**Kick-off: wind-up tin drummer robot**

Our customer is an importer who supplies gift shops and museum stores. They order once a season, refuse late lots, and charge us for every toy that comes back dead. They want a clockwork tin robot that marches over a table while one hand beats a drum and the other a cymbal, in turn. Something on its head should turn as it goes. No batteries.

Volume is 50,000 a year for several years, so tooling is acceptable. It sells as a middle-priced gift: every piece and every minute of handwork counts, but it must not look cheap.

Targets:
- It fits a window box with 115 mm of height, 70 mm of width and 75 mm of depth inside. The key is packed beside it.
- At most 70 g with the key.
- A full wind takes no more than seven turns of the key and gives at least 10 seconds of marching on a level table, without a fall.
- Each hand beats at most three times a second, so that the eye can follow.
- A finger that brushes either hand with 0.5 N must not stop it.
- Children go on twisting when the spring is full. It must survive 0.15 N m on the key.
- Dry indoor use, age eight and up, EN 71 and ASTM F963: no lead, no sharp edges within reach.

We have a press shop, a paint line, plating and hand assembly benches. Around us are suppliers for moulding, casting, turned and headed parts, springs, gear cutting, wire forms, machining, rubber, printing and packaging. Use what the product needs.

## Design

**What the spring has to pay for**

The heaviest regular job is lifting the body at each step. I allow 0.55 N for a toy of about 56 g. On a crank of 1.2 mm throw that is 0.55 × 1.2 = 0.7 N mm. A finger on a hand, 32 mm from its shoulder, adds 0.5 × 32 = 16 N mm at that shoulder. The key can bring 150 N mm, far more than the spring ever gives back, so the winding path is sized separately.

**Marching without falling sideways**

A leg that only swings from the hip drags its foot both ways and goes nowhere without ratchet wheels in the sole. I let each leg plate ride on a crank pin and slide on a fixed stud 27.5 mm above the crank. The foot then runs round an oval: 2.4 mm of lift and about 4 mm of stride. The two cranks stand half a turn apart.

With one foot up, the body's weight lies inboard of the standing foot, whose shell starts 7.3 mm from the middle. Wider feet that meet at the middle would leave the weight on their edge. So each sole has two prongs that reach 5 mm past the middle. They are 2.8 mm wide, and the lifted pair passes over the standing pair with less than a millimetre to spare at the crossing. The drum hangs in front, so the motor is tabbed to the torso's back to keep the weight between the prongs.

**One spring, and how fast to gear it**

The spring is a strip 5 mm wide, 0.15 mm thick and about 775 mm long. Fully wound it gives 24 N mm at 6 × 24 / (5 × 0.15²) = 1,280 MPa, which needs hardened spring steel. After 5.5 turns of running it still gives about 11 N mm.

A crank on the arbor itself would give 5.5 double steps a wind. Gearing of 22.4 to 1 would give 123, but only 11 / 22.4 = 0.5 N mm at the end, less than the lift needs. One stage of 56 to 10 teeth gives 5.5 × 5.6 = 31 double steps, with 4.3 N mm at the crank when wound and 2.0 when run down.

The coils lie open between two steel plates 9 mm apart. A barrel would add a drawn cup and its cover for no gain. The strip's outer end is a closed eye round a spacer of the frame, so turning the key backward can't unhook it. Two sprung pawls on the arbor's square click past slots in the main wheel during winding and drive it afterwards.

Teeth are module 0.3. The main wheel's load is 24 / 8.4 = 2.9 N on brass 0.5 mm thick. With one tooth loaded at its tip, that is 2.9 × 0.68 × 6 / (0.5 × 0.56²) = 75 MPa at the root.

**Holding the pace**

Left free, the train would run down in a blur. An air vane is silent, but at about 50 rad/s two blades of 1 cm², 10 mm out, drag with some 0.0004 N mm against the tenths of a N mm available. It would need further gear stages. A weighted pallet rattling on a ten-tooth star wheel, four times faster than the crank, is meant to do the job in one zinc casting.

**Two hands that beat in turn**

Drum and cymbal could sit side by side on two brackets, but that would cover the chest. I stand the cymbal on the drum and hang both on one bracket. The cymbal is then struck from above and the drum on its upright left face, so the arms need different axes.

The right arm is pressed on a cross shaft and worked by a slotted lever from a pin on the right leg; it swings about 22 degrees. The left arm turns on an upright pin. A rocker reaches in to a pin on the left leg, and gives 12 degrees. The sticks are close-wound coils of stainless wire, which give when the bead lands.

**The turning dish**

The main wheel drives a nylon idler on the shoulder shaft, and that drives an acetal crown wheel on an upright wire. The wire runs through neck and dome to a pierced dish, which turns 2.8 times for each turn of the main wheel.

**Sheet that can't hold a screw**

The body is DC01 steel, 0.2 mm thick and painted after forming. That is less than one pitch of an M1.6 thread, so tabs through slots hold it together. Motor plates and legs are 0.4 mm, arm plates 0.3 mm and the rocker 0.5 mm.

At 50,000 a year, dies beat laser cutting and folding by hand. Most folded pieces come from progressive dies. Arms, feet, ears, drum and lid are blanked and drawn, with tabs left on their trimmed rims. Each plate's shaft holes are punched at one station, so gear centres don't depend on strip feed.

Pins, hubs and shafts are cold-headed, in brass C260 or C10C steel; the two pinions are then hobbed. Cranks, lever, pallet and key are zinc die castings. Brass and solder must be bought lead-free. The mainspring, sticks and wire stock come from suppliers. There are no cables or hoses.

**Closing it in the right order**

1. Stack guard disc, spring, shim, ratchet and main wheel on the arbor, and press on the ring that holds them.
2. Stand shafts, pallet and the antenna's straight wire in the frame plate, add the second plate and close the frame's tangs over it.
3. Press on the cranks, hang the finished legs and push on their washers. These need only a few newtons, which an overhung crank can bear. Press on the lever.
4. Tab the motor to the torso back. Lower the front, with head and drum, over the wire. Its slot lets it come down 3.5 mm forward and then slide home.
5. Add lid, right side and right arm, then the left side with its arm already hinged in.
6. Bend the wire and press on the dish.

The plates have windows for a drop of oil during assembly. The toy isn't meant to be reopened.

**Check against the brief**

- Box: met. It stands about 100 mm high, 59 mm wide with the left arm out, and 64 mm from heel to cymbal, against 115, 70 and 75. The key, under 5 mm thick, fits in the 11 mm left beside it.
- Mass: met on estimate, about 56 g plus 3 g for the key, of the 70 g allowed. That is over the 50 g I aimed at for the toy; to be weighed.
- Winding: missed as it stands. Seven turns are sure to be enough only if the march stops after 5.5, and nothing makes it stop there. A toy left to creep on after that needs more, before friction up to (24 − 0.7 × 5.6) / (13 / 5.5) = 8.5 turns; to be tested. Before release, a stop must be added on the arbor to end each run at 5.5 turns, which costs some small parts and a pre-wound spring at assembly. It has to count several turns, so a plain pin won't do; its parts and the room for them have to be worked out.
- Ten seconds: to be tested. At the limit of three double steps a second, 31 of them last 10.3 s; I expect 13 to 15 s.
- No falls: to be tested. A steady three double steps a second is marginal, so the pallet must not be made lighter.
- Pace: to be tested; I expect 2.6 beats a second when wound.
- 0.5 N on a hand: missed over the full run. The right hand needs up to 16 × 0.23 = 3.7 N mm at the crank plus 0.5 for the step at that point. The spring gives 4.3 before friction when wound and 3.1 at half wind, so the toy may stall from the start. The left needs at most 2.3 and may stall near the end. A smaller step-up from spring to crank would cure it and cost running time. Instead, before release, each arm must be driven through a light spring that gives way to the finger before the train stalls; its strength has to be worked out, and it adds a piece to each arm. The model doesn't yet have these arm springs or the stop on the arbor.
- 0.15 N m on the key: to be tested forward, missed backward. The arbor's square sees 150 / (0.208 × 2.4³) = 52 MPa, and the eye pulls its spacer with about 23 N. The spring's inner tang, the key's thin socket wall and the arbor's new stop, which a key twisted backward loads too, need a sample. Twisted backward with the legs held, the key also drives the main wheel through the pawls: 75 × (150 + 24) / 24 = 544 MPa at the teeth, where hard C260 yields near 430. The key must be made to slip that way.
- Lead: not shown. C260 may hold 700 ppm, and ASTM F963 allows 100 within reach, so purer brass must be specified and the paint certified. Edges: to be tested; the bare cut rims of dish and cymbal must be rounded or hemmed.
- Cost: not costed; pieces and handwork must be priced before release.

Other weak spots stay open. There is no brake, so the hand holds the legs while winding; the buyer has yet to say whether that will do. The arms have no slip joint and must not be posed; their new springs must give way to that too. A dish held by hand can put the train's full torque on the small acetal teeth, and may strip them, so the crown wheel must be made to slip on its wire first.

design.py (build123d, millimetres) builds the pieces and their assembly, and ends with product, the parts list, where each made piece names the folder of its shop programs. Its other words: bodies: what moves as one, the first standing still; joins: how the copies of a body hold; joints: a tree, each at 0 in the pose drawn; loops: pins that close a linkage; couples: gears, screws, belts and cables; followers: pushed along until they touch; springs: their two ends; order: each copy with the way it comes from, and how far; show: about six seconds of the product at work; along: threaded on before the wire is fixed; beside: lies by the product; pushed: stays until it is moved on; bends: pressed aside as the other moves; yearly: how many are made in a year; spec: the ratings, loads, sizes and flows of such a product; turn: leaves its place by turning; drives: what moves each axis; tools: tool points with their payload; balances: it walks, flies, swims or balances. Part 1 of 2:

FILE: design.py
"""Wind-up tin drummer robot. It faces -y. side is +1 for its left (+x) and -1 for its right."""

import functools
from math import acos, asin, atan2, cos, degrees, hypot, pi, radians, sin, sqrt, tan

from build123d import *


# Sheet, tabs and pins
TIN = 0.2
FOLD_R = 0.3  # inside radius of a fold in tinplate
TAB_W, TAB_LAP, TAB_R = 2.0, 1.5, 0.15
SLOT_L, SLOT_W = TAB_W + 0.3, TIN + 2 * TAB_R
PIN_D, PIN_HOLE = 1.5, 1.6  # several small shafts, pins and rivet tails
RIVET_D, RIVET_H = 2.4, 0.35  # a tail once it is staked
KNURL_BORE = 1.45  # what is pressed on a knurled pin
STUD_D = 3.0
FLOAT = 0.1  # end play at a shoulder

# Torso: its side view as (y, z) corners
TORSO_HALF, TORSO_TOP, TORSO_LOW = 18.8, 55.0, 16.0
BELLY_Y, BACK_Y = -16.5, 13.5
TOP_BACK, TOP_FRONT = (10.2, TORSO_TOP), (-10.2, TORSO_TOP)
CHEST_LOW, BELLY_LOW, LOW_FRONT = (BELLY_Y, 37.5), (BELLY_Y, 21.5), (-12.5, TORSO_LOW)
LOW_BACK, BACK_LOW, BACK_HIGH = (11.5, TORSO_LOW), (BACK_Y, 18.5), (BACK_Y, 49.0)
TORSO = [TOP_BACK, TOP_FRONT, CHEST_LOW, BELLY_LOW, LOW_FRONT, LOW_BACK, BACK_LOW, BACK_HIGH]
TORSO_R = 0.6
WRAP_HALF = TORSO_HALF - TIN - FOLD_R
SIDE_FLANGE = 2.6
SIDE_GAP, SIDE_FLARE = 0.03, 8  # room for the paint; the flanges go on flared and are pressed home with their tabs
SEAM_X = TORSO_HALF - SIDE_FLANGE - TAB_R - TIN / 2  # where the sides' tabs dive in
SEAMS = {0: [(3.5, 16.9)], 1: [(4.3, 15.3)], 2: [(8.6, 14.8)], 6: [(3.0, 9.0), (21.5, 27.5)]}  # edge of TORSO: from, to along it
SLIT_L = 2.0
PANEL_H, PANEL_TOP, PANEL_L = 0.7, 3.1, 13.2  # raised chest panels
METER_W, GRILLE_W, GRILLE_X = 13.6, 3.2, 11.0
LIP_HALF, LIP_DROP, TONGUE_HALF, TONGUE_Z = 6.5, 2.6, 5.4, 15.1
KEYHOLE_D = 5.4
BOSS_D, BOSS_H = 5.6, 0.8  # sunk bearing of the right shoulder's bush
WINDOW_W, LUG_W, LUG_L = 6.6, 5.0, 4.1  # behind the left shoulder, two lugs are folded in from a window
FRONT_SHIFT = 3.5  # the front comes down over the antenna so far forward, and is then pushed back on the tongue

# Neck, head and ears
NECK_W, NECK_D, NECK_H = 24.0, 17.6, 2.0
NECK_WINDOW = (19.0, 10.0)  # its tabs go into the torso well outside the legs
NECK_TAB_X, NECK_TAB_Y = (NECK_W - TIN) / 2, 5.4  # these are closed through the open top of the head
HEAD_W, HEAD_D, HEAD_H = 27.0, 20.4, 20.0
HEAD_Z = TORSO_TOP + NECK_H + HEAD_H / 2
HEAD_R, BROW_R, BROW_D = 0.9, 0.5, 3.4  # upright corners; top and bottom flanges
HEAD_TAB_Y = 7.0
CHIN_D, CHIN_GAP = 7.0, 17.4  # the bottom flanges run on as two lugs for the neck's tabs
GOGGLES = [(0, -0.1), (2.9, -2.9), (11.2, -2.9), (11.2, 8.5)]  # right half, from the middle of the face
VISOR = [(0, 3.4), (3.9, -0.3), (8.5, -0.3), (8.5, 5.8)]
MOUTH = [(0, -0.9), (2.8, -3.7), (11.1, -3.7), (11.1, -7.7)]
LIPS = (19.6, 1.5, -5.7)  # width, height, place
RELIEF_H, RELIEF_SLOPE, RELIEF_R, LIPS_H = 0.7, 45, 0.9, 0.25
LID_W, LID_D, LID_H, LID_R = HEAD_W - 0.2, HEAD_D - 2 * TIN - 0.2, 1.5, 0.6
LID_TAB_X, LID_TAB_W, LID_NOTCH = 6.4, 3.0, 0.8  # a blade closes the tabs from outside, through the notches
DOME_D, DOME_H, DOME_HOLE = 17.9, 5.0, 1.7
EAR_D, EAR_RIM, EAR_DOME_D, EAR_H = 11.0, 3.0, 8.6, 5.6
EAR_SLOT = EAR_D / 2 - 0.15

# Antenna
DISH_W, DISH_H, DISH_SAG, DISH_T, DISH_FLAT = 28.6, 14.8, 1.8, 0.3, 2.8
DISH_RIM, DISH_BAR, DISH_HOLE = 2.2, 1.8, 3.3
DISH_WINDOWS = [(1.0, 3.5), (5.3, 7.9), (9.7, 12.6)]  # from, to, each way from the middle
DISH_Z, DISH_REACH, DISH_RISE, DISH_TURN = 93.1, 8.5, 22, -9
STEM_R = 4.0
STEM_ROOM = 3.0
HUB_D, HUB_L, HUB_NECK, HUB_BORE, HUB_HEAD, HUB_HEAD_H = 4.2, 3.0, 3.2, 2.1, 4.6, 1.2

# Drum and cymbal
DRUM_D, DRUM_W, DRUM_Z, DRUM_EDGE = 23.0, 10.5, 27.6, 1.5
DRUM_Y = -30.5
DRUM_SKIRT, DRUM_LID_EDGE = 2.5, 0.8
DRUM_R = DRUM_D / 2 - TIN - 0.02  # the shell, inside the lid's skirt
BRACKET_T, BRACKET_W, BRACKET_H = 0.3, 5.2, 8.0
CYMBAL = [(0, 5.1), (3.0, 5.1), (6.0, 2.2), (7.8, 1.7), (8.6, 0.6), (11.5, 0)]  # radius, height
CYMBAL_T, CYMBAL_HOLE, CYMBAL_TILT = 0.25, 1.7, 9
POST_D, POST_L, POST_GRIP = 3.0, 7.8, TIN + 0.07  # it grips the drum's curved wall
KNOB_D, KNOB_H, KNOB_BORE = 5.0, 3.7, 2.5
KNOB_AT = POST_L + CYMBAL_T + FLOAT

# Clockwork
MODULE, SHIFT, BACKLASH = 0.3, 0.4, 0.04  # pinions are shifted out and wheels in
MAIN_TEETH, CRANK_TEETH, SECOND_TEETH, ESCAPE_TEETH, IDLER_TEETH, CROWN_TEETH = 56, 10, 32, 8, 20, 20
CRANK_PINION_D, ESCAPE_PINION_D = 3.7, 3.1
MESH_IN = 0.06  # arbor and crankshaft stand closer by about the play of their pivots
MOTOR_IN, PLATE_T, WHEEL_T = 4.5, 0.4, 0.5
MOTOR_OUT = MOTOR_IN + PLATE_T
MOTOR_TOP, MOTOR_LOW, MOTOR_FRONT, MOTOR_BACK = 52.0, 17.5, -11.5, BACK_Y - TIN
MOTOR_BACK_Z, MOTOR_FRONT_Z, MOTOR_TOP_HALF = (23.2, 46.0), 31.0, 3.6  # where the plates' straight edges end
MOTOR_WINDOWS = [((6.4, 23.0), 6.5), ((9.2, 31.0), 4.5), ((7.2, 39.5), 8.0), ((-3.2, 35.0), 6.0)]  # to oil through: place, diameter
FRONT_SPACER_Z, TOP_SPACER_W = 20.2, 5.0
CRANK, THROW, CRANK_POSE = (0, 21.0), 1.2, -3  # a low step, so that the march doesn't rock the robot over
ARBOR_Y = 3.3
ARBOR = (ARBOR_Y, CRANK[1] + sqrt((MODULE * (MAIN_TEETH + CRANK_TEETH) / 2 - MESH_IN) ** 2 - ARBOR_Y**2))
SHOULDER = (0, ARBOR[1] + sqrt((MODULE * (MAIN_TEETH + IDLER_TEETH) / 2) ** 2 - ARBOR_Y**2))
GUIDE = (0, 48.5)
ESCAPE_WAY, PALLET_WAY, PALLET_GAP = 155, 112, 6.6
MAIN_X, SECOND_X, STAR_X, PALLET_X = 2.75, 3.6, -4.05, -4.3  # the face toward -x of each
SQUARE, ARBOR_D, ARBOR_HOLE, CORE_D, COLLAR_D = 2.4, 2.9, 3.0, 4.2, 4.9  # the square takes the key, and the core the spring
NOTCH_AT, NOTCH_RUN_OUT = 0.95, 0.8  # the spring's tang hooks in a notch of the core, which stays outside the journals
FEELER = 0.05  # the main wheel's end play, set as the ring is pressed on
ARBOR_END, ARBOR_SHOULDER, ARBOR_TIP = -16.0, MAIN_X - FEELER, 5.4
JOURNAL_D, JOURNAL_HOLE = 1.8, 1.85
RING_D, RING_BORE, RING_L, RING_X = 3.6, 1.75, 1.1, MAIN_X + WHEEL_T + FEELER
SPRING_W, SPRING_T, SPRING_X, SPRING_BEND = 5.0, 0.15, -2.9, 0.6
SPRING_MIDDLE = SPRING_X + SPRING_W / 2
KEY_TURNS, SPRING_TORQUE = 5.5, 0.024  # the coils close on the core after so many turns, at this N m and 1280 MPa
SPRING_REST = 1600  # degrees still wound when the robot stops, both feet down
SPRING_FIRST, SPRING_STEP, SPRING_HALVES, EYE_L = 2.45, 0.13, 46, 2.7
ANCHOR_Z, SPACER_W = 19.2, 3.4
RATCHET_T, RATCHET_HUB, PAWL_IN, PAWL_OUT, PAWL_L, PAWL_RISE, PAWL_SLOTS = 0.2, 3.5, 4.2, 5.6, 2.6, 11, 6
PAWL_SLOT = (3.85, 6.3)  # from, to: it clears the circle that the pawls' outer corners sweep
GUARD_D, GUARD_T, SHIM_D, SHIM_T = 17.6, 0.2, 6.6, 0.35  # discs on each side of the spring
SHIM_X, ON_SQUARE = ARBOR_SHOULDER - RATCHET_T - SHIM_T, SQUARE + 0.02
SEAT_D, SEAT_BORE, SEAT_SHOULDER = 1.8, 1.75, 2.1
PIVOT_D, PIVOT_HOLE, PIVOT_END = 1.2, 1.3, MOTOR_OUT + 0.3
CRANK_SQUARE, CRANK_HOLE, CRANK_WEB, CRANK_R = 1.25, 1.2, 1.4, 1.7  # both cranks are pressed on their squares at once, one against the other
STAR_TEETH, STAR_TIP, STAR_ROOT, STAR_POSE = 10, 5.0, 3.2, 0
PALLET_T, NOSE_AT, NOSE_R, BOB_D, BOB_L, BOB_AT = 1.0, 4.7, 0.3, 3.8, 5.5, 4.2
IDLER_W, IDLER_HUB, IDLER_BORE, CROWN_T, CROWN_HUB = 1.3, 3.6, 2.3, 0.9, 3.2
CROWN_IN, CROWN_OUT = 3.1, 3.6  # the crown's teeth stand outside its pitch circle, where the idler's tips clear them
TANG_Z = (26.0, 44.0)
SHAFT_BODY, SHAFT_D, SHAFT_HOLE, LEVER_SEAT, LEVER_BORE = 2.6, 2.2, 2.25, 2.0, 1.95  # the shoulder shaft carries the right arm

# Legs and feet
LEG_X, LEG_T, LEG_W, LEG_L = 6.5, 0.4, 10.6, 20.3  # LEG_L: crank pin to sole
LEG_TOP_W, ARBOR_ROOM, SHAFT_ROOM = 5.4, 3.5, 3.6
LEG_PIN_D, LEG_HOLE = 1.4, 1.5  # crank pin and guide stud
SPIGOT_D, SPIGOT_L = 1.2, 1.0  # their ends
WASHER_D, WASHER_T, WASHER_X = 4.6, 0.2, LEG_X + LEG_T + FLOAT / 2  # push-on washers
WASHER_HOLE, WASHER_SLIT, WASHER_SLIT_TO = 1.15, 0.4, 1.5  # three tongues bite on the spigot
ARM_PIN = {1: (0, 12.0), -1: (-2.8, 16.5)}  # on the leg, from the crank pin
ARM_PIN_TIP, PIN_COLLAR = 15.5, 0.5  # the point finds the rocker's slot while the side is still open
FOOT_W, FOOT_TOE, FOOT_HEEL, FOOT_H, FOOT_R = 11.8, -14.2, 17.0, 7.0, 2.6
FOOT_BAND, FOOT_LEAN, HEEL_LEAN = 1.2, 0.4, 1.0
INSTEP = ((2.2, 3.3), 5.8)  # the toe cap's knuckle, and where the top begins
FOOT_X = LEG_X + 2 * LEG_T + FOOT_W / 2
FOOT_TAB_Y, FOOT_TAB_W, WELT = (-6.7, 12.7), 1.8, 0.4
PRONG_Y, PRONG_W, PRONG_TIP = 9.6, 2.8, -5.0
SHIN_H, SHIN_TAB_Y = 10.8, 2.6

# Arms: drawn level, forward is -x
ARM_X, ARM_T, ARM_EDGE = 22.0, 5.5, 0.9
ARM_PLATE_T = 0.3
ARM_SEAT = ARM_X - ARM_PLATE_T
SHOULDER_R, UPPER_L, UPPER_W, UPPER_DROP = 7.2, 18.7, 9.2, 38
ELBOW_R, ELBOW_SAG, FORE_L, FORE_W, FORE_RISE = 5.4, 1.0, 18.2, 7.4, 22
HAND_R, CLAW_AT, CLAW_W = 5.7, 3.0, 3.8
CLAW_TAB_W, UPPER_TAB_AT = 2.4, 11.6
ARM_DISCS = (9.6, 5.6, 4.6)  # raised at shoulder and elbow, sunk in the hand
DISC_H, HAND_DISC_BACK = 0.35, 0.8
ARM_POSE = {1: -5, -1: 17.6}  # raised by, degrees
STICK_TURN = {1: 23, -1: 0}  # forward of square, degrees
STICK_HINGE, STICK_FLAP_W, STICK_AT = 2.8, 3.4, 2.1
STICK_D, STICK_WIRE, STICK_L, STICK_COILS = 2.3, 0.35, 12.0, 32
STICK_PIN_L = 3.0  # the coil is soldered on its pin and in its bead, with lead-free solder
BEAD_D, BEAD_AT, BEAD_WAIST_R, BEAD_WAIST_AT = 5.0, 4.3, 1.2, 30
BEAD_COLLAR, BEAD_COLLAR_L, BEAD_EDGE, BEAD_HOLE, BEAD_BORE = 4.6, 1.4, 0.3, 2.35, 3.0
BEAD_OUT = PIN_COLLAR + STICK_L - BEAD_BORE

# The right arm beats down on the cymbal: bush and lever are pressed on the shoulder shaft
BUSH_D, BUSH_HOLE, BUSH_L, BUSH_FLANGE, BUSH_FLANGE_T = 3.7, 3.9, 4.7, 7.0, 0.8
BUSH_SQUARE, BUSH_HEAD = 3.0, 4.4
SQUARE_HOLE = BUSH_SQUARE + 0.04  # filled when the bush is staked
LEVER_T, LEVER_HUB, LEVER_HUB_L, LEVER_W, LEVER_SLOT = 1.0, 4.6, 3.0, 3.8, (3.5, 5.9)
LEVER_X = LEG_X + LEG_T + PIN_COLLAR + FLOAT  # close by the leg, so that it can't twist it

# The left arm beats sideways on the drum: its rocker turns on an upright pin
HINGE_X, HINGE_D, HINGE_HOLE, HINGE_HEAD_H = 16.6, 2.0, 2.1, 0.6
ROCKER_T, ROCKER_W, ROCKER_H, ROCKER_EAR = 0.5, 5.0, 8.0, 1.9
ROCKER_X, ROCKER_SLOT_W, ROCKER_TAB_W = 10.0, 1.65, 3.0  # ROCKER_X: its slotted end, which sets the arm's stroke
ROCKER_R = 0.25  # of its folds
ROCKER_TAB_AT = ROCKER_W / 2 + ROCKER_R + ROCKER_T / 2
LUG_AT = ROCKER_H / 2 + FLOAT

# Key
KEY_T, KEY_L, KEY_MOUTH_D, KEY_END_D, KEY_INTO = 1.2, 18.0, 4.8, 3.2, 4.0  # the shank runs on into the bow
KEY_SOCKET, KEY_DEPTH, KEY_CORNER = SQUARE + 0.1, 6.0, 0.6  # the socket's floor stops the key 3 short of the leg
KEY_LOBE, KEY_LOBE_AT, KEY_SPAN, KEY_EYE = 5.0, 7.0, 11.0, 5.0
KEY_PLACE = (22, 50)

BASE = (Align.CENTER, Align.CENTER, Align.MIN)


def polar(r, angle, about=(0, 0)):
    return (about[0] + r * cos(radians(angle)), about[1] + r * sin(radians(angle)))


def bearing_of(a, b):
    return degrees(atan2(b[1] - a[1], b[0] - a[0]))


ESCAPE = polar(MODULE * (SECOND_TEETH + ESCAPE_TEETH) / 2, ESCAPE_WAY, CRANK)  # no closer: the main wheel pushes the crankshaft this way
PALLET = polar(PALLET_GAP, PALLET_WAY, ESCAPE)
ELBOW = polar(UPPER_L, 180 + UPPER_DROP)
HAND = polar(FORE_L, 180 - FORE_RISE, ELBOW)
ELBOW_DISC = (ELBOW[0], ELBOW[1] - ELBOW_SAG)


# ---------------------------------------------------------------- sheet-metal and gear sketches


def band(points, t, r):
    """Section of a sheet t thick whose middle runs through points; r is the inside radius of its folds."""
    points = [Vector(*p) for p in points]
    ways = [(b - a).normalized() for a, b in zip(points, points[1:])]
    left = [Vector(-w.Y, w.X) for w in ways]
    with BuildSketch() as section:
        with BuildLine():
            for off in (t / 2, -t / 2):
                last = points[0] + left[0] * off
                for k, corner in enumerate(points[1:-1]):
                    turn = atan2(ways[k].cross(ways[k + 1]).Z, ways[k].dot(ways[k + 1]))
                    back = (r + t / 2) * tan(abs(turn) / 2)
                    start, end = corner - ways[k] * back + left[k] * off, corner + ways[k + 1] * back + left[k + 1] * off
                    if (start - last).length > 1e-6:
                        Line(last, start)
                    TangentArc(start, end, tangent=ways[k])
                    last = end
                Line(last, points[-1] + left[-1] * off)
            for k in (0, -1):
                Line(points[k] + left[k] * (t / 2), points[k] - left[k] * (t / 2))
        make_face()
    return section.sketch


def straightened(points, t, r):
    """The same run with its last fold still open, as a tab leaves the die."""
    a, b, c = (Vector(*p) for p in points[-3:])
    turn, mid = radians((b - a).get_angle(c - b)), r + t / 2
    end = b + (b - a).normalized() * ((c - b).length - 2 * mid * tan(turn / 2) + mid * turn)
    return [*points[:-2], (end.X, end.Y)]


def leaf(at, along, toward, width, points, t=TIN, r=TAB_R, closed=True):
    """A flange or tab that grows from at; points are (along, toward) on the middle of the sheet."""
    plane = Plane(origin=at, x_dir=along, z_dir=Vector(along).cross(Vector(toward)))
    with BuildPart() as tab:
        extrude(plane * band(points if closed else straightened(points, t, r), t, r), amount=width / 2, both=True)
    return tab.part


def hook(through, lap=TAB_LAP, t=TIN):
    """Run of a tab that passes through so much sheet and is laid flat behind it."""
    return [(0, 0), (through + t / 2, 0), (through + t / 2, lap)]


def square_fold(length, t, r):
    """Run of a flange that starts where the flat ends; length is taken from the flat's far face."""
    return [(0, 0), (r + t / 2, 0), (r + t / 2, length - t / 2)]


def rim_tab(radius, through, width, closed):
    """A tab on the rim of a round cup (z = 0), pointing down and laid inward, centred on +x."""
    run = [(radius - TIN / 2 - b, -a) for a, b in hook(through)]
    span = degrees(width / radius)
    with BuildPart() as tab:
        revolve(Rot(Z=-span / 2) * (Plane.XZ * band(run if closed else straightened(run, TIN, TAB_R), TIN, TAB_R)), Axis.Z, span)
    return tab.part


def inset(corners, by):
    """The corners of an anticlockwise outline, moved in by so much."""
    moved = []
    for a, b, c in zip(corners[-1:] + corners[:-1], corners, corners[1:] + corners[:1]):
        u, v = ((Vector(*q) - Vector(*p)).normalized() for p, q in ((a, b), (b, c)))
        p = Vector(*b) + Vector(-u.Y - v.Y, u.X + v.X) * (by / (1 + u.dot(v)))
        moved.append((p.X, p.Y))
    return moved


def gear(teeth, shift, tip_d=None):
    """Involute wheel, 20 degrees, with a tooth on +x."""
    pitch, pressure = MODULE * teeth / 2, radians(20)
    base, root = pitch * cos(pressure), pitch - MODULE * (1.25 - shift)
    tip = tip_d / 2 if tip_d else pitch + MODULE * (1 + shift)
    thick = MODULE * (pi / 2 + 2 * shift * tan(pressure)) - BACKLASH

    def half(r):
        roll = acos(min(base / r, 1))
        return degrees(thick / 2 / pitch + tan(pressure) - pressure - tan(roll) + roll)

    low = max(base, root)
    with BuildSketch() as wheel:
        with BuildLine():
            for k in range(teeth):
                at, step = 360 * k / teeth, 360 / teeth
                for hand in (-1, 1):
                    ThreePointArc(*(polar(r, at + hand * half(r)) for r in (low, 0.6 * low + 0.4 * tip, tip)))
                    if root < base:
                        Line(polar(root, at + hand * half(low)), polar(low, at + hand * half(low)))
                Line(polar(tip, at - half(tip)), polar(tip, at + half(tip)))
                Line(polar(root, at + half(low)), polar(root, at + step - half(low)))
        make_face()
    return wheel.sketch


def squared(flats, d):
    """A square whose corners keep the round of the wire."""
    with BuildSketch() as section:
        Circle(d / 2)
        Rectangle(flats, flats, mode=Mode.INTERSECT)
    return section.sketch


def rod(d, z0, z1, mode=Mode.ADD):
    with Locations((0, 0, min(z0, z1))):
        Cylinder(d / 2, abs(z1 - z0), align=BASE, mode=mode)


def rivet_tail(z, closed):
    """A tail that points down from z: staked flat, or as long as it is before."""
    if closed:
        rod(RIVET_D, z - RIVET_H, z)
    else:
        rod(PIN_D, z - RIVET_H * (RIVET_D / PIN_D) ** 2, z)


def lead_in(part, ends, size=0.2):
    """Chamfers the lowest (0) or highest (-1) end."""
    for end in ends:
        chamfer(part.faces().sort_by(Axis.Z)[end].outer_wire().edges(), size)


def sided(part, side):
    """The left piece, or its mirror image for the right."""
    with BuildPart() as piece:
        add(part if side > 0 else part.mirror(Plane.XY))
    return piece.part


# ---------------------------------------------------------------- torso


def torso_face(k):
    """The outside of the wrap along edge k: origin at its first corner, y along it, z outward."""
    a, b = (Vector(0, *TORSO[i % len(TORSO)]) for i in (k, k + 1))
    way = (b - a).normalized()
    return Plane(origin=a, x_dir=(-1, 0, 0), z_dir=(0, way.Z, -way.Y))


def seam_cuts(edges):
    """A slot along each side's flange for its tab, with a slit at each end."""
    for k in edges:
        for start, end in SEAMS[k]:
            with BuildSketch() as cut:
                with Locations((SEAM_X, (start + end) / 2)):
                    Rectangle(SLOT_W, end - start)
                with Locations(*[(SEAM_X + (SLOT_W - SLIT_L) / 2, y) for y in (start, end)]):
                    Rectangle(SLIT_L, SLOT_W)
                mirror(about=Plane.YZ)
            extrude(torso_face(k) * cut.sketch, amount=2 * TIN, both=True, mode=Mode.SUBTRACT)


def emboss(plane, top, height):
    """Raises the sketch top by height above plane, with walls at 45 degrees."""
    with BuildPart() as pad:
        with BuildSketch(plane):
            add(top)
            offset(amount=height)
        extrude(amount=height, taper=45)
    add(pad.part)
    with Locations(plane.z_dir * -TIN):
        add(pad.part, mode=Mode.SUBTRACT)


CHEST_PANELS = [(0, METER_W), (-GRILLE_X, GRILLE_W), (GRILLE_X, GRILLE_W)]
PANEL_R = 0.5
BRACKET_TAB_X = BRACKET_W / 2 + TAB_R + BRACKET_T / 2
LIP_WAY = bearing_of(BELLY_LOW, LOW_FRONT)


def make_torso_front(raised=True):
    line = inset(TORSO, TIN / 2)
    with BuildPart() as front:
        run = [(TOP_BACK[0] - 0.4, line[0][1]), *line[1:4], polar(LIP_DROP, LIP_WAY, line[4])]
        extrude(Plane.YZ * band(run, TIN, TORSO_R), amount=WRAP_HALF, both=True)
        with BuildSketch(torso_face(3)):  # the lip between the legs, with a slot for the back's tongue
            low = hypot(LOW_FRONT[0] - BELLY_LOW[0], LOW_FRONT[1] - BELLY_LOW[1])
            with Locations((LIP_HALF, low)):
                Rectangle(WRAP_HALF, 2 * LIP_DROP, align=Align.MIN)
            mirror(about=Plane.YZ)
            with Locations((0, low + (TONGUE_Z - TORSO_LOW) / sin(radians(LIP_WAY)) + 0.05)):
                Rectangle(2 * TONGUE_HALF - 0.7, 0.9)
        extrude(amount=2 * TIN, both=True, mode=Mode.SUBTRACT)
        seam_cuts((0, 1, 2))
        with BuildSketch(Plane.XY.offset(TORSO_TOP)):  # for the antenna and the neck's tabs
            with Locations((0, FRONT_SHIFT / 2)):
                SlotCenterToCenter(FRONT_SHIFT, STEM_ROOM, 90)
            with GridLocations(NECK_WINDOW[0] - 2 * FOLD_R - TIN, 0, 2, 1):
                Rectangle(SLOT_W + 0.2, SLOT_L)
        extrude(amount=-TIN, mode=Mode.SUBTRACT)
        with BuildSketch(Plane.XZ.offset(-BELLY_Y)):  # for the drum's bracket
            with Locations(*[(s * BRACKET_TAB_X, DRUM_Z) for s in (1, -1)]):
                Rectangle(BRACKET_T + 2 * TAB_R, SLOT_L)
        extrude(amount=-TIN, mode=Mode.SUBTRACT)
        for x, width in CHEST_PANELS if raised else ():
            with BuildSketch(mode=Mode.PRIVATE) as top:
                with Locations((x, PANEL_TOP + PANEL_L / 2)):
                    RectangleRounded(width, PANEL_L, PANEL_R)
            emboss(torso_face(1), top.sketch, PANEL_H)
    return front.part


def make_torso_back(closed=True):
    line = inset(TORSO, TIN / 2)
    with BuildPart() as back:
        under = polar(TIN / sin(radians(bearing_of(BACK_HIGH, TOP_BACK))), bearing_of(TOP_BACK, BACK_HIGH), line[0])
        way = bearing_of(BACK_LOW, LOW_BACK)
        keel = polar((TONGUE_Z - line[5][1]) / sin(radians(way)), way, line[5])
        outside = inset(TORSO, -TIN / 2 - 0.02)[4]
        tip = polar((TONGUE_Z - outside[1]) / sin(radians(LIP_WAY)), LIP_WAY, outside)
        neck = (tip[0] + 1.2, TONGUE_Z)
        extrude(Plane.YZ * band([(under[0] - 2.2, under[1]), under, line[7], line[6], keel, neck], TIN, TORSO_R), amount=WRAP_HALF, both=True)
        with BuildSketch(torso_face(5)):  # room for the legs on each side of the tongue
            with Locations((TONGUE_HALF, 0)):
                Rectangle(WRAP_HALF, 2 * TORSO_HALF, align=(Align.MIN, Align.MAX))
            mirror(about=Plane.YZ)
        extrude(amount=2 * TORSO_HALF, both=True, mode=Mode.SUBTRACT)
        run = [(0, 0), (1.2, 0), polar(TAB_LAP, -LIP_WAY, (1.2, 0))]
        add(leaf((0, *neck), (0, -1, 0), (0, 0, 1), 2 * TONGUE_HALF - 1, run, closed=closed))
        seam_cuts((6,))
        with BuildSketch(Plane.XZ.offset(-BACK_Y)):  # for the motor's tangs
            with Locations(*[(side * (MOTOR_IN + PLATE_T / 2), z) for side in (1, -1) for z in TANG_Z]):
                Rectangle(PLATE_T + 0.6, SLOT_L)
        extrude(amount=TIN, mode=Mode.SUBTRACT)
    return back.part


def make_torso_side(side, closed=True, raised=True):
    """The outer face is z = 0; the flanges lie over the wrap like a lid's."""
    flat, fold = inset(TORSO, FOLD_R - SIDE_GAP), FOLD_R + TIN / 2
    flare = 0 if closed else SIDE_FLARE
    edge = polar(SIDE_FLANGE - TIN / 2, 90 - flare, (fold, 0))
    with BuildPart() as panel:
        with BuildSketch():
            Polygon(*flat, align=None)
            if side < 0:
                with Locations(ARBOR):
                    Circle(KEYHOLE_D / 2, mode=Mode.SUBTRACT)
            else:
                with Locations(SHOULDER):
                    Rectangle(WINDOW_W, 2 * (LUG_AT + TIN + FOLD_R), mode=Mode.SUBTRACT)
        extrude(amount=-TIN)
        for k, (a, b) in enumerate(zip(flat, flat[1:] + flat[:1])):
            a, b = Vector(*a, -TIN / 2), Vector(*b, -TIN / 2)
            way, length = (b - a).normalized(), (b - a).length
            out, down = Vector(way.Y, -way.X), Vector(0, 0, -1)
            spans = [(0, length / 2 - 2), (length / 2 + 2, length)] if k == 4 else [(0, length)]
            for start, end in spans:
                add(leaf(a + way * (start + end) / 2, out, down, end - start - 0.3, [(0, 0), (fold, 0), edge], r=FOLD_R))
            for start, end in SEAMS.get(k, ()):
                at = Vector(*TORSO[k], -TIN / 2) + way * (start + end) / 2 + out * (edge[0] - FOLD_R + SIDE_GAP) + down * edge[1]
                on = down.rotate(Axis((0, 0, 0), way), -flare)
                add(leaf(at, on, way.cross(on), end - start - 2 * SLOT_W, hook(TAB_R), closed=closed))
        if side > 0:
            for up, hole in ((1, PIN_HOLE), (-1, HINGE_HOLE)):
                root = Vector(SHOULDER[0], SHOULDER[1] + up * (LUG_AT + TIN + FOLD_R), -TIN / 2)
                add(leaf(root, (0, -up, 0), (0, 0, -1), LUG_W, square_fold(LUG_L, TIN, FOLD_R), r=FOLD_R))
                with Locations(Plane((root.X, root.Y, HINGE_X - TORSO_HALF), z_dir=(0, up, 0))):
                    Hole(hole / 2, 1)
        elif raised:
            with BuildSketch(mode=Mode.PRIVATE) as seat:
                Circle(BOSS_D / 2)
            emboss(Plane((*SHOULDER, -TIN), z_dir=(0, 0, -1)), seat.sketch, BOSS_H)
            with Locations((*SHOULDER, 0)):
                Hole(BUSH_HOLE / 2)
    return sided(panel.part, side)


# ---------------------------------------------------------------- neck and head


def make_neck(closed=True):
    w, d = NECK_W / 2 - FOLD_R - TIN, NECK_D / 2 - FOLD_R - TIN
    with BuildPart() as neck:
        with BuildSketch():
            Rectangle(2 * w, 2 * d)
            RectangleRounded(*NECK_WINDOW, 1, mode=Mode.SUBTRACT)
        extrude(amount=TIN)
        for s in (1, -1):
            for start, end in [(-w, w)] if s < 0 else [(-w, -1.5), (1.5, w)]:
                add(leaf(((start + end) / 2, s * d, TIN / 2), (0, s, 0), (0, 0, 1), end - start - 0.2, square_fold(NECK_H, TIN, FOLD_R), r=FOLD_R))
            add(leaf((s * w, 0, TIN / 2), (s, 0, 0), (0, 0, 1), 2 * d - 0.2, square_fold(NECK_H, TIN, FOLD_R), r=FOLD_R))
            for y in (NECK_TAB_Y, -NECK_TAB_Y):  # up into the head
                add(leaf((s * NECK_TAB_X, y, NECK_H), (0, 0, 1), (-s, 0, 0), TAB_W, hook(TIN), closed=closed))
            out = FOLD_R + TIN / 2  # down into the torso
            add(leaf((s * NECK_WINDOW[0] / 2, 0, TIN / 2), (-s, 0, 0), (0, 0, -1), TAB_W, [(0, 0), (out, 0), (out, 2 * TIN), (out - TAB_LAP, 2 * TIN)], r=0.1, closed=closed))
    return neck.part


def whole(half):
    """Both halves of an outline that starts on the middle line."""
    return [*half, *[(-x, y) for x, y in half[:0:-1]]]


@functools.cache
def relief(sink=0.0):
    """Goggles, nose and mouth, standing on the face (z = 0); sink gives the same seen from inside."""
    slide = sink * tan(radians(RELIEF_SLOPE / 2))
    with BuildPart() as features:
        for half, mode in ((GOGGLES, Mode.ADD), (MOUTH, Mode.ADD), (VISOR, Mode.SUBTRACT)):
            way = 1 if mode == Mode.ADD else -1
            corners = whole(half)[:: -1 if half is MOUTH else 1]
            with BuildPart(mode=mode):
                for rise in (0, RELIEF_H):
                    with BuildSketch(Plane.XY.offset(rise - sink)) as level:
                        Polygon(*inset(corners, way * (slide + rise * tan(radians(RELIEF_SLOPE)))), align=None)
                        fillet(level.vertices(), 0.5)
                loft(ruled=True)
        fillet(features.edges().group_by(Axis.Z)[-1], RELIEF_R - sink)
        with BuildSketch(Plane.XY.offset(RELIEF_H - sink)):
            with Locations((0, LIPS[2])):
                SlotOverall(LIPS[0] - 2 * slide, LIPS[1] - 2 * slide)
        extrude(amount=LIPS_H, taper=RELIEF_SLOPE)
    return features.part


def brows():
    """Top and bottom flanges of the face or of the head's back; the bottom one is notched for the neck's tabs."""
    edge = HEAD_H / 2 - BROW_R - TIN
    with BuildPart() as flanges:
        for up, deep in ((1, BROW_D), (-1, CHIN_D)):
            add(leaf((0, up * edge, -TIN / 2), (0, up, 0), (0, 0, -1), HEAD_W - 2 * (HEAD_R + TIN) - 0.6, square_fold(deep, TIN, BROW_R), r=BROW_R))
        with Locations((0, -HEAD_H / 2, -BROW_D)):
            Box(CHIN_GAP, 1, CHIN_D, align=(Align.CENTER, Align.CENTER, Align.MAX), mode=Mode.SUBTRACT)
        with Locations(*[(x, -HEAD_H / 2, NECK_TAB_Y - HEAD_D / 2) for x in (NECK_TAB_X, -NECK_TAB_X)]):
            Box(SLOT_W, 1, SLOT_L, mode=Mode.SUBTRACT)
    return flanges.part


def lid_notches():
    with Locations(*[(x, HEAD_H / 2, 0) for x in (LID_TAB_X, -LID_TAB_X)]):
        Box(LID_TAB_W + 0.3, 2 * LID_NOTCH, 2 * (BROW_R + TIN), mode=Mode.SUBTRACT)


def make_head(closed=True):
    """Face and both cheeks in one; the face is z = 0."""
    x, deep = (HEAD_W - TIN) / 2, HEAD_D - TIN
    with BuildPart() as head:
        extrude(Plane.XZ * band([(-x, -deep), (-x, -TIN / 2), (x, -TIN / 2), (x, -deep)], TIN, HEAD_R), amount=HEAD_H / 2, both=True)
        with GridLocations(0, HEAD_H, 1, 2):
            Box(HEAD_W - 2 * (HEAD_R + TIN), 2 * (BROW_R + TIN), 1, mode=Mode.SUBTRACT)
        add(brows())
        lid_notches()
        add(relief())
        add(relief(TIN), mode=Mode.SUBTRACT)
        with Locations(*[(0, up * EAR_SLOT, -HEAD_D / 2) for up in (1, -1)]):  # for the ears
            Box(2 * HEAD_W, SLOT_W + 0.1, SLOT_L, mode=Mode.SUBTRACT)
        for s in (1, -1):
            for y in (HEAD_TAB_Y, -HEAD_TAB_Y):
                add(leaf((s * x, y, -deep), (0, 0, -1), (-s, 0, 0), TAB_W, hook(TIN), closed=closed))
    return head.part


def make_head_back():
    with BuildPart() as back:
        with BuildSketch():
            Rectangle(HEAD_W, HEAD_H - 2 * (BROW_R + TIN))
            with GridLocations(HEAD_W, 2 * HEAD_TAB_Y, 2, 2):
                Rectangle(2 * (TIN + TAB_R), SLOT_L, mode=Mode.SUBTRACT)
        extrude(amount=-TIN)
        add(brows())
        lid_notches()
    return back.part


def dome(base_d, height, z, sink):
    """Section of a ball's cap that stands on z, less sink, from the axis out to where it meets z - sink."""
    ball = (base_d**2 / 4 + height**2) / (2 * height)
    foot = (sqrt((ball - sink) ** 2 - (ball - height - sink) ** 2), z - sink)
    RadiusArc((0, z + height - sink), foot, ball - sink)
    return foot


def lid_form(sink=0.0, skirt=0.0):
    with BuildPart() as form:
        with BuildSketch(Plane.XY.offset(-skirt)):
            RectangleRounded(LID_W - 2 * sink, LID_D - 2 * sink, 1 - sink)
        extrude(amount=LID_H + skirt - sink)
        fillet(form.edges().group_by(Axis.Z)[-1], LID_R - sink)
        with BuildSketch(Plane.XZ):
            with BuildLine():
                foot = dome(DOME_D, DOME_H, LID_H, sink)
                Polyline(foot, (0, foot[1]), (0, LID_H + DOME_H - sink))
            make_face()
        revolve()
        fillet([e for e in form.edges().filter_by(GeomType.CIRCLE) if abs(e.radius - foot[0]) < 1e-3], 0.4 + sink)
    return form.part


def make_lid(closed=True):
    with BuildPart() as lid:
        add(lid_form())
        add(lid_form(TIN, 1), mode=Mode.SUBTRACT)
        with Locations((0, 0, LID_H + DOME_H)):
            Hole(DOME_HOLE / 2)
        for s in (1, -1):
            for x in (LID_TAB_X, -LID_TAB_X):
                add(leaf((x, s * (LID_D - TIN) / 2, 0), (0, 0, -1), (0, -s, 0), LID_TAB_W, hook(TIN), closed=closed))
    return lid.part


def ear_form(sink=0.0, skirt=0.0):
    with BuildPart() as form:
        with BuildSketch(Plane.XZ) as section:
            with BuildLine():
                foot = dome(EAR_DOME_D, EAR_H - EAR_RIM, EAR_RIM, sink)
                Polyline(foot, (EAR_D / 2 - sink, foot[1]), (EAR_D / 2 - sink, -skirt), (0, -skirt), (0, EAR_H - sink))
            make_face()
            step = section.vertices().filter_by(lambda v: abs(v.Y - foot[1]) < 1e-4).sort_by(Axis.X)
            fillet(step[1], 0.7 - sink)
            fillet(section.vertices().sort_by_distance(foot)[0], 0.4 + sink)
        revolve()
    return form.part


def make_ear(closed=True):
    with BuildPart() as ear:
        add(ear_form())
        add(ear_form(TIN, 1), mode=Mode.SUBTRACT)
        with PolarLocations(0, 2):
            add(rim_tab(EAR_D / 2, TIN, TAB_W, closed))
    return ear.part


# ---------------------------------------------------------------- antenna


def dish_form(reach):
    """The whole bowl, hollow toward +z, out past that radius."""
    ball = ((DISH_W / 2 - DISH_FLAT) ** 2 + DISH_SAG**2) / (2 * DISH_SAG)
    turn = degrees(reach / ball)
    with BuildPart() as bowl:
        with BuildSketch(Plane.XZ):
            with BuildLine():
                rims = [polar(r, turn - 90, (DISH_FLAT, ball)) for r in (ball, ball - DISH_T)]
                Polyline((DISH_FLAT, 0), (0, 0), (0, DISH_T), (DISH_FLAT, DISH_T))
                TangentArc((DISH_FLAT, 0), rims[0], tangent=(1, 0))
                TangentArc((DISH_FLAT, DISH_T), rims[1], tangent=(1, 0))
                Line(*rims)
            make_face()
        revolve()
    return bowl.part


def dish_windows():
    with BuildSketch() as windows:
        for start, end in DISH_WINDOWS:
            with Locations((start, DISH_BAR / 2 - 0.2 * (end > DISH_W / 3))):
                Rectangle(end - start, DISH_H, align=Align.MIN)
        Ellipse(DISH_W / 2 - DISH_RIM + 0.4, DISH_H / 2 - DISH_RIM, mode=Mode.INTERSECT)
        Circle(DISH_FLAT + 0.3, mode=Mode.SUBTRACT)
        corners = [[tuple(e @ 0)[:2] for e in face.outer_wire().order_edges()] for face in windows.faces()]
    with BuildSketch() as windows:
        for points in corners:
            Polygon(*(points if Face(Wire.make_polygon(points)).normal_at().Z > 0 else points[::-1]), align=None)
        fillet(windows.vertices(), 0.2)
        mirror(about=Plane.YZ)
        mirror(about=Plane.XZ)
    return windows.sketch


def make_dish():
    with BuildPart() as dish:
        add(dish_form(DISH_W / 2))
        with BuildSketch():
            Ellipse(DISH_W / 2, DISH_H / 2)
            add(dish_windows(), mode=Mode.SUBTRACT)
            Circle(DISH_HOLE / 2, mode=Mode.SUBTRACT)
        extrude(amount=2 * DISH_SAG, both=True, mode=Mode.INTERSECT)
    return dish.part


def make_dish_hub(closed=True):
    """A hollow rivet: its shoulder is z = 0, and its mouth is rolled over the dish."""
    with BuildPart() as hub:
        rod(HUB_D, -HUB_L, 0)
        lead_in(hub, [0], 0.3)
        rod(HUB_NECK, 0, DISH_T)
        if closed:
            rod(HUB_HEAD, DISH_T, DISH_T + HUB_HEAD_H)
            fillet(hub.edges().group_by(Axis.Z)[-1], 0.5)
        else:
            rod(HUB_NECK, DISH_T, DISH_T + 0.96 * HUB_HEAD_H * (HUB_HEAD**2 - HUB_BORE**2) / (HUB_NECK**2 - HUB_BORE**2))
        rod(HUB_BORE, 0, 2 * HUB_L, Mode.SUBTRACT)
        rod(KNURL_BORE, -HUB_L, 0, Mode.SUBTRACT)
    return hub.part


STEM_FOOT = SHOULDER[1] + SHAFT_BODY / 2 + 0.05  # it stands on the shoulder shaft
STEM_UP = DISH_Z - DISH_REACH * tan(radians(DISH_RISE)) - STEM_FOOT
STEM_OUT = DISH_REACH / cos(radians(DISH_RISE))


def make_stem(closed=True):
    """Plain wire, knurled for the crown wheel and the dish's hub. It is bent once the lid is over it."""
    with BuildPart() as stem:
        with BuildLine(Plane.YZ) as path:
            FilletPolyline((0, 0), (0, STEM_UP), polar(STEM_OUT, 180 - DISH_RISE, (0, STEM_UP)), radius=STEM_R)
        if closed:
            with BuildSketch():
                Circle(PIN_D / 2)
            sweep()
        else:
            rod(PIN_D, 0, path.wire().length)
        lead_in(stem, [0])
    return stem.part


# ---------------------------------------------------------------- drum and cymbal


def cup(radius, depth, edge):
    """A round form with its face on z = depth."""
    with BuildPart() as form:
        Cylinder(radius, depth, align=BASE)
        fillet(form.edges().sort_by(Axis.Z)[-1], edge)
    return form.part


DRUM_DEEP = DRUM_W - DRUM_LID_EDGE
DRUM_SLOT = (BRACKET_H / 2 - 0.05, BRACKET_T + 0.4)  # place and width
DRUM_NOTCH = DRUM_R - TIN - 2 * TAB_R  # the lid's corner is cut away outside this radius for the shell's tabs


def make_drum(closed=True):
    """The rim is z = 0; +x points at the belly and +y down."""
    with BuildPart() as drum:
        add(cup(DRUM_R, DRUM_DEEP, DRUM_EDGE))
        add(cup(DRUM_R - TIN, DRUM_DEEP - TIN, DRUM_EDGE - TIN), mode=Mode.SUBTRACT)
        middle = DRUM_DEEP - DRUM_W / 2
        with Locations(*[(DRUM_R, up * DRUM_SLOT[0], middle) for up in (1, -1)]):
            Box(4, DRUM_SLOT[1], SLOT_L, mode=Mode.SUBTRACT)
        with Locations(Pos(0, 0, middle) * Rot(Z=-CYMBAL_TILT) * Rot(X=90)):
            Cylinder(PIN_HOLE / 2, DRUM_D, align=BASE, mode=Mode.SUBTRACT)
        with PolarLocations(0, 2):  # in front and behind, laid down on the lid's face
            add(rim_tab(DRUM_R, DRUM_LID_EDGE, TAB_W, closed))
    return drum.part


def make_drum_lid():
    with BuildPart() as lid:
        add(cup(DRUM_D / 2, DRUM_SKIRT, DRUM_LID_EDGE))
        add(cup(DRUM_D / 2 - TIN, DRUM_SKIRT - TIN, DRUM_LID_EDGE - TIN), mode=Mode.SUBTRACT)
        with Locations((0, 0, DRUM_SKIRT - DRUM_LID_EDGE)), PolarLocations(DRUM_NOTCH, 2):
            Box(1, SLOT_L, 1, align=(Align.MIN, Align.CENTER, Align.MIN), mode=Mode.SUBTRACT)
    return lid.part


def make_drum_bracket(closed=True):
    """Its back (z = 0) is tabbed to the belly; two ledges stand the drum off, and their tabs pinch its wall."""
    y, centre, wall = BRACKET_H / 2, BELLY_Y - DRUM_Y, DRUM_R - TIN - BRACKET_T / 2 - 0.02
    ledge = centre - sqrt(DRUM_R**2 - (y - BRACKET_T / 2) ** 2)
    with BuildPart() as bracket:
        extrude(Plane.YZ * band([(-y, ledge), (-y, BRACKET_T / 2), (y, BRACKET_T / 2), (y, ledge)], BRACKET_T, FOLD_R), amount=BRACKET_W / 2, both=True)
        for s in (1, -1):
            run = [(0, 0), *((centre - sqrt(wall**2 - (y - lap) ** 2) - ledge, lap) for lap in (0, TAB_LAP))]
            add(leaf((0, s * y, ledge), (0, 0, 1), (0, -s, 0), TAB_W, run, BRACKET_T, closed=closed))
            out, deep = BRACKET_TAB_X - BRACKET_W / 2, BRACKET_T + TIN + 0.1
            add(leaf((s * BRACKET_W / 2, 0, BRACKET_T / 2), (s, 0, 0), (0, 0, -1), TAB_W, [(0, 0), (out, 0), (out, deep), (out + TAB_LAP, deep)], BRACKET_T, closed=closed))
    return bracket.part


def cymbal_form(run):
    with BuildPart() as form:
        revolve(Plane.XZ * band(run, CYMBAL_T, 1.5), Axis.Z)
    return form.part


def make_cymbal():
    with BuildPart() as cymbal:
        add(cymbal_form(CYMBAL))
        with Locations((0, 0, CYMBAL[0][1])):
            Hole(CYMBAL_HOLE / 2)
    return cymbal.part


def make_post(closed=True):
    with BuildPart() as post:
        rod(PIN_D, -POST_GRIP, KNOB_AT + KNOB_BORE)  # knurled for the knob
        lead_in(post, [-1])
        rod(POST_D, 0, POST_L)
        rivet_tail(-POST_GRIP, closed)
    return post.part


def make_knob():
    with BuildPart() as knob:
        Cylinder(KNOB_D / 2, KNOB_H, align=BASE)
        fillet(knob.edges().sort_by(Axis.Z)[-1], 2.1)
        fillet(knob.edges().sort_by(Axis.Z)[0], 1.0)
        rod(KNURL_BORE, 0, KNOB_BORE, Mode.SUBTRACT)
    return knob.part


# ---------------------------------------------------------------- clockwork: x, y, z here are the robot's y, z, x

COILS = [(CORE_D + SPRING_T) / 2 + 0.02, *(SPRING_FIRST + k * SPRING_STEP for k in range(SPRING_HALVES - 1))]  # half coils; the first hugs the core
ANCHOR_Y = ARBOR_Y + COILS[0] + 2 * (sum(COILS[1::2]) - sum(COILS[::2])) - SPRING_BEND - SPRING_T / 2
SPACER_R = PLATE_T
ANCHOR_EDGE = ANCHOR_Y + PLATE_T / 2
SPACERS = [  # where each is folded from the plate, which way is out, its width
    ((0, MOTOR_TOP), (0, 1), TOP_SPACER_W),
    ((MOTOR_FRONT, FRONT_SPACER_Z), (-1, 0), SPACER_W),
    ((ANCHOR_EDGE, ANCHOR_Z + SPACER_W / 2), (1, 0), SPACER_W),
]
TANG_R = 0.2


def motor_outline(margin):
    """margin: how far the plate reaches past the spacers' outer faces."""
    top, front, anchor = MOTOR_TOP + margin, MOTOR_FRONT - margin, ANCHOR_EDGE + margin
    corners = [(front, MOTOR_LOW), (anchor, MOTOR_LOW), (anchor, MOTOR_BACK_Z[0]), *((MOTOR_BACK, z) for z in MOTOR_BACK_Z), (MOTOR_TOP_HALF, top), (-MOTOR_TOP_HALF, top), (front, MOTOR_FRONT_Z)]
    with BuildSketch() as plate:
        Polygon(*corners, align=None)
        fillet(plate.vertices(), 0.5)
        for at, d in [(CRANK, PIN_HOLE), (GUIDE, PIN_HOLE), (SHOULDER, SHAFT_HOLE), (ESCAPE, PIVOT_HOLE), (PALLET, PIVOT_HOLE), *MOTOR_WINDOWS]:
            with Locations(at):
                Circle(d / 2, mode=Mode.SUBTRACT)
    return plate.sketch


def back_tangs(z, way, closed):
    for height in TANG_Z:
        add(leaf((MOTOR_BACK, height, z), (1, 0, 0), (0, 0, way), TAB_W, hook(TIN, 2, PLATE_T), PLATE_T, TANG_R, closed))


def make_motor_frame(closed=True):
    """The right plate, with three spacers folded from it. The top one guides the antenna; the spring's eye goes round the rear one."""
    with BuildPart() as frame:
        with BuildSketch(Plane.XY.offset(-MOTOR_OUT)):
            add(motor_outline(-SPACER_R - PLATE_T))
            with Locations(ARBOR):
                Circle(ARBOR_HOLE / 2, mode=Mode.SUBTRACT)
        extrude(amount=PLATE_T)
        for at, out, width in SPACERS:
            at, out = Vector(*at, PLATE_T / 2 - MOTOR_OUT), Vector(*out)
            add(leaf(at - out * (SPACER_R + PLATE_T), out, (0, 0, 1), width, square_fold(MOTOR_IN + MOTOR_OUT, PLATE_T, SPACER_R), PLATE_T, SPACER_R))
            end = at - out * (PLATE_T / 2) + Vector(0, 0, 2 * MOTOR_IN + PLATE_T / 2)
            add(leaf(end, (0, 0, 1), -out, TAB_W, hook(PLATE_T, 1.3, PLATE_T), PLATE_T, TANG_R, closed))
        with Locations(Plane((0, MOTOR_TOP, 0), z_dir=(0, 1, 0))):
            Hole(PIN_HOLE / 2, 1)
        back_tangs(PLATE_T / 2 - MOTOR_OUT, -1, closed)
    return frame.part


def make_motor_plate(closed=True):
    with BuildPart() as plate:
        with BuildSketch(Plane.XY.offset(MOTOR_IN)):
            add(motor_outline(0))
            with Locations(ARBOR):
                Circle((JOURNAL_D + FLOAT) / 2, mode=Mode.SUBTRACT)
            for at, out, _ in SPACERS:  # notches for the frame's tangs
                with Locations(Pos(*at) * Rot(Z=bearing_of((0, 0), out))):
                    Rectangle(2 * (PLATE_T + TANG_R), TAB_W + 0.1, mode=Mode.SUBTRACT)
        extrude(amount=PLATE_T)
        back_tangs(MOTOR_IN + PLATE_T / 2, 1, closed)
    return plate.part


HOOK_R = SPRING_BEND + SPRING_T / 2

TANG_BEND = (sqrt((COILS[0] - HOOK_R) ** 2 - HOOK_R**2), -HOOK_R)  # the centre of the tang's bend, and of the notch's round lip


def make_arbor(notched=True):
    with BuildPart() as arbor:
        extrude(Plane.XY.offset(ARBOR_END) * squared(SQUARE, ARBOR_D), amount=ARBOR_SHOULDER - ARBOR_END)
        rod(ARBOR_D, -CRANK_X, 0)
        rod(COLLAR_D, FLOAT - MOTOR_IN, SPRING_X - GUARD_T)
        rod(CORE_D, SPRING_X - GUARD_T, SHIM_X)
        rod(JOURNAL_D, ARBOR_SHOULDER, ARBOR_TIP)
        lead_in(arbor, [-1])
        if notched:
            with BuildSketch(Plane.XY.offset(SPRING_X - NOTCH_RUN_OUT)):
                with BuildLine():
                    top, side = polar(SPRING_BEND, 90, TANG_BEND), polar(SPRING_BEND, 0, TANG_BEND)
                    Polyline(side, (COLLAR_D, side[1]), (COLLAR_D, COLLAR_D), (NOTCH_AT, COLLAR_D), (NOTCH_AT, top[1]), top)
                    RadiusArc(top, side, SPRING_BEND)
                make_face()
            extrude(amount=ARBOR_TIP - SPRING_X, dir=(0, 0, 1), mode=Mode.SUBTRACT)
    return arbor.part


def disc_of(d, hole, t):
    with BuildPart() as disc:
        Cylinder(d / 2, t, align=BASE)
        Hole(hole / 2)
    return disc.part


def make_spring_guard():
    """Keeps the coils off the escape wheel and the pallet."""
    return disc_of(GUARD_D, CORE_D + FLOAT, GUARD_T)


def make_shim():
    """Backs the ratchet from the arbor's shoulder, and leaves the pawls room to click."""
    with BuildPart() as shim:
        with BuildSketch():
            Circle(SHIM_D / 2)
            RectangleRounded(ON_SQUARE, ON_SQUARE, 0.3, mode=Mode.SUBTRACT)
        extrude(amount=SHIM_T)
    return shim.part


SPRING_START = NOTCH_AT + 0.05


def spring_run():
    """From the inner end, clockwise, as (straight, turn, radius): the tang in the arbor's notch, the coils, and the closed eye."""
    past = -bearing_of((0, 0), TANG_BEND)
    coils = [(0, 180 + (MAIN_POSE - past) * (k == 0), radius) for k, radius in enumerate(COILS)]
    tail = ARBOR[1] - ANCHOR_Z - sqrt(SPRING_BEND**2 - PLATE_T**2 / 4)
    return [(TANG_BEND[0] - SPRING_START, 90 + past, HOOK_R), *coils, (tail, 180, HOOK_R), (EYE_L, 90, HOOK_R), (SPRING_BEND - 0.05, 0, 0)]


def make_mainspring():
    with BuildPart() as spring:
        with BuildSketch():
            with BuildLine():
                ends = []
                for off in (SPRING_T / 2, -SPRING_T / 2):
                    at = first = Vector(SPRING_START, off).rotate(Axis.Z, MAIN_POSE)
                    way = Vector(*polar(1, MAIN_POSE))
                    for straight, turn, radius in spring_run():
                        if straight:
                            at = Line(at, at + way * straight) @ 1
                        if turn:
                            arc = JernArc(at, way, radius + off, -turn)
                            at, way = arc @ 1, arc % 1
                    ends.append((first, at))
                for a, b in zip(*ends):
                    Line(a, b)
            make_face()
        extrude(amount=SPRING_W)
    return spring.part


def make_ratchet():
    """Two sprung arms, whose tips are bent up into the main wheel's slots."""
    with BuildPart() as ratchet:
        with BuildSketch():
            with BuildSketch(mode=Mode.PRIVATE) as arm:
                Circle(PAWL_OUT)
                Polygon((0, 0), *(polar(2 * PAWL_OUT, a) for a in (0, 65, 130)), align=None, mode=Mode.INTERSECT)
                with BuildSketch(mode=Mode.SUBTRACT):
                    Circle(PAWL_IN)
                    Polygon((0, 0), *(polar(2 * PAWL_OUT, a) for a in (-10, 50, 100)), align=None, mode=Mode.INTERSECT)
            with PolarLocations(0, 2):
                add(arm.sketch)
            Circle(RATCHET_HUB)
            RectangleRounded(ON_SQUARE, ON_SQUARE, 0.3, mode=Mode.SUBTRACT)
        extrude(amount=RATCHET_T)
        for s in (1, -1):
            run = [(0, 0), (0.4, 0), polar(PAWL_L - 0.4, PAWL_RISE, (0.4, 0))]
            add(leaf((s * (PAWL_IN + PAWL_OUT) / 2, 0, RATCHET_T / 2), (0, -s, 0), (0, 0, 1), PAWL_OUT - PAWL_IN, run, RATCHET_T, 1.0))
    return ratchet.part


def make_main_wheel():
    with BuildPart() as wheel:
        with BuildSketch():
            add(gear(MAIN_TEETH, -SHIFT))
            Circle(JOURNAL_HOLE / 2, mode=Mode.SUBTRACT)
            with PolarLocations(0, PAWL_SLOTS):
                with Locations((sum(PAWL_SLOT) / 2, -PAWL_L / 2)):
                    RectangleRounded(PAWL_SLOT[1] - PAWL_SLOT[0], PAWL_L, 0.25, mode=Mode.SUBTRACT)
        extrude(amount=WHEEL_T)
    return wheel.part


CRANK_X = MOTOR_OUT + FLOAT
CRANK_END = CRANK_X + CRANK_WEB - 0.15  # short of the crank pin, whose edge stands over the square
CRANK_PINION = (MAIN_X - 0.2, SECOND_X)
ESCAPE_PINION = (SECOND_X - 0.3, MOTOR_IN - FLOAT)


def make_crankshaft():
    with BuildPart() as shaft:
        extrude(squared(CRANK_SQUARE, PIN_D), amount=CRANK_END, both=True)
        rod(PIN_D, -CRANK_X, CRANK_X)
        rod(SEAT_D, SECOND_X, MOTOR_IN - 2 * FLOAT)  # knurled for the second wheel
        extrude(Plane.XY.offset(CRANK_PINION[0]) * gear(CRANK_TEETH, SHIFT, CRANK_PINION_D), amount=CRANK_PINION[1] - CRANK_PINION[0])
    return shaft.part


def make_second_wheel():
    with BuildPart() as wheel:
        with BuildSketch():
            add(gear(SECOND_TEETH, -SHIFT))
            Circle(SEAT_BORE / 2, mode=Mode.SUBTRACT)
        extrude(amount=WHEEL_T)
    return wheel.part


def make_escape_shaft():
    with BuildPart() as shaft:
        rod(PIVOT_D, -PIVOT_END, PIVOT_END)
        lead_in(shaft, [0, -1])
        rod(SEAT_D, FLOAT - MOTOR_IN, STAR_X + WHEEL_T)  # knurled for the escape wheel
        rod(SEAT_SHOULDER, STAR_X + WHEEL_T, ESCAPE_PINION[0])
        extrude(Plane.XY.offset(ESCAPE_PINION[0]) * gear(ESCAPE_TEETH, SHIFT, ESCAPE_PINION_D), amount=ESCAPE_PINION[1] - ESCAPE_PINION[0])
    return shaft.part


def make_escape_wheel():
    with BuildPart() as wheel:
        with BuildSketch() as star:
            Polygon(*(polar(STAR_ROOT if k % 2 else STAR_TIP + 0.25, 180 * k / STAR_TEETH) for k in range(2 * STAR_TEETH)), align=None)
            fillet(star.vertices(), 0.25)
            Circle(SEAT_BORE / 2, mode=Mode.SUBTRACT)
        extrude(amount=WHEEL_T)
    return wheel.part


def make_pallet():
    """An anchor over two and a half teeth, with its weight; the escape wheel's axis lies on -x."""
    wheel, span = (-PALLET_GAP, 0), 2.5 * 180 / STAR_TEETH
    with BuildPart() as pallet:
        with BuildSketch(Plane.XY.offset(PALLET_X)):
            SlotArc(Edge.make_three_point_arc(*(polar(PALLET_GAP + 0.1, a, wheel) for a in (-span, 0, span))), 1.4)
            for a in (-span, span):
                with BuildSketch(Plane.XY, mode=Mode.PRIVATE) as nose:
                    Polygon((NOSE_AT, -NOSE_R), (PALLET_GAP + 0.1, -0.7), (PALLET_GAP + 0.1, 0.7), (NOSE_AT, NOSE_R), align=None)
                    with Locations((NOSE_AT, 0)):
                        Circle(NOSE_R)
                with Locations(Pos(*wheel) * Rot(Z=a)):
                    add(nose.sketch)
            Rectangle(BOB_AT, 1.6, align=(Align.MIN, Align.CENTER))
        extrude(amount=PALLET_T)
        with BuildSketch(Plane.XY.offset(PALLET_X)):
            with Locations((BOB_AT, 0)):
                Circle(BOB_D / 2)
        extrude(amount=BOB_L, taper=1)
        with BuildSketch(Plane.XY.offset(FLOAT - MOTOR_IN)):
            Circle(1.1)
        extrude(amount=2 * (MOTOR_IN - FLOAT), taper=1)
        rod(PIVOT_D, -PIVOT_END, PIVOT_END)
    return pallet.part


def hub_fillet(wheel, d, z):
    fillet(wheel.edges().filter_by(GeomType.CIRCLE).filter_by(lambda e: abs(e.arc_center.Z - z) < 1e-4 and abs(e.radius - d / 2) < 0.02 and e.is_closed), 0.3)


IDLER_X = MAIN_X - 0.1


def make_idler():
    with BuildPart() as idler:
        extrude(gear(IDLER_TEETH, SHIFT), amount=IDLER_W)
        rod(IDLER_HUB, 0, MOTOR_IN - FLOAT - IDLER_X)
        hub_fillet(idler, IDLER_HUB, IDLER_W)
        rod(IDLER_BORE, 0, MOTOR_IN, Mode.SUBTRACT)
    return idler.part


CROWN_Z = SHOULDER[1] + MODULE * (IDLER_TEETH / 2 + SHIFT + 1.5)


def make_crown_wheel():
    """Its teeth hang below z = 0; its hub reaches up to the motor's top spacer, and keeps the antenna down."""
    with BuildPart() as crown:
        Cylinder(CROWN_OUT + 0.1, CROWN_T, align=BASE)
        with BuildSketch():
            Circle(CROWN_HUB / 2)
        extrude(amount=MOTOR_TOP - PLATE_T - FLOAT - CROWN_Z, taper=0.6)
        hub_fillet(crown, CROWN_HUB, CROWN_T)
        rod(KNURL_BORE, 0, MOTOR_TOP, Mode.SUBTRACT)
        with BuildSketch(Plane.YZ.offset(CROWN_IN), mode=Mode.PRIVATE) as tooth:
            Polygon((-0.25, 0), (-0.08, -2 * MODULE), (0.08, -2 * MODULE), (0.25, 0), align=None)
        one = extrude(tooth.sketch, amount=CROWN_OUT - CROWN_IN, dir=(1, 0, 0), mode=Mode.PRIVATE)
        with PolarLocations(0, CROWN_TEETH):
            add(one)
    return crown.part


def spigot(part, z):
    """The end of a leg's pin, from z up through its washer."""
    rod(SPIGOT_D, z, z + SPIGOT_L)
    lead_in(part, [-1])


def make_crank():
    with BuildPart() as crank:
        with BuildSketch():
            with Locations((THROW / 2, 0)):
                SlotCenterToCenter(THROW, 2 * CRANK_R)
            Rectangle(CRANK_HOLE, CRANK_HOLE, mode=Mode.SUBTRACT)
        extrude(amount=CRANK_WEB)
        chamfer(crank.faces().sort_by(Axis.Z)[0].inner_wires()[0].edges(), 0.15)
        with Locations((THROW, 0)):
            rod(LEG_PIN_D, CRANK_WEB, WASHER_X - CRANK_X)
            spigot(crank, WASHER_X - CRANK_X)
    return crank.part
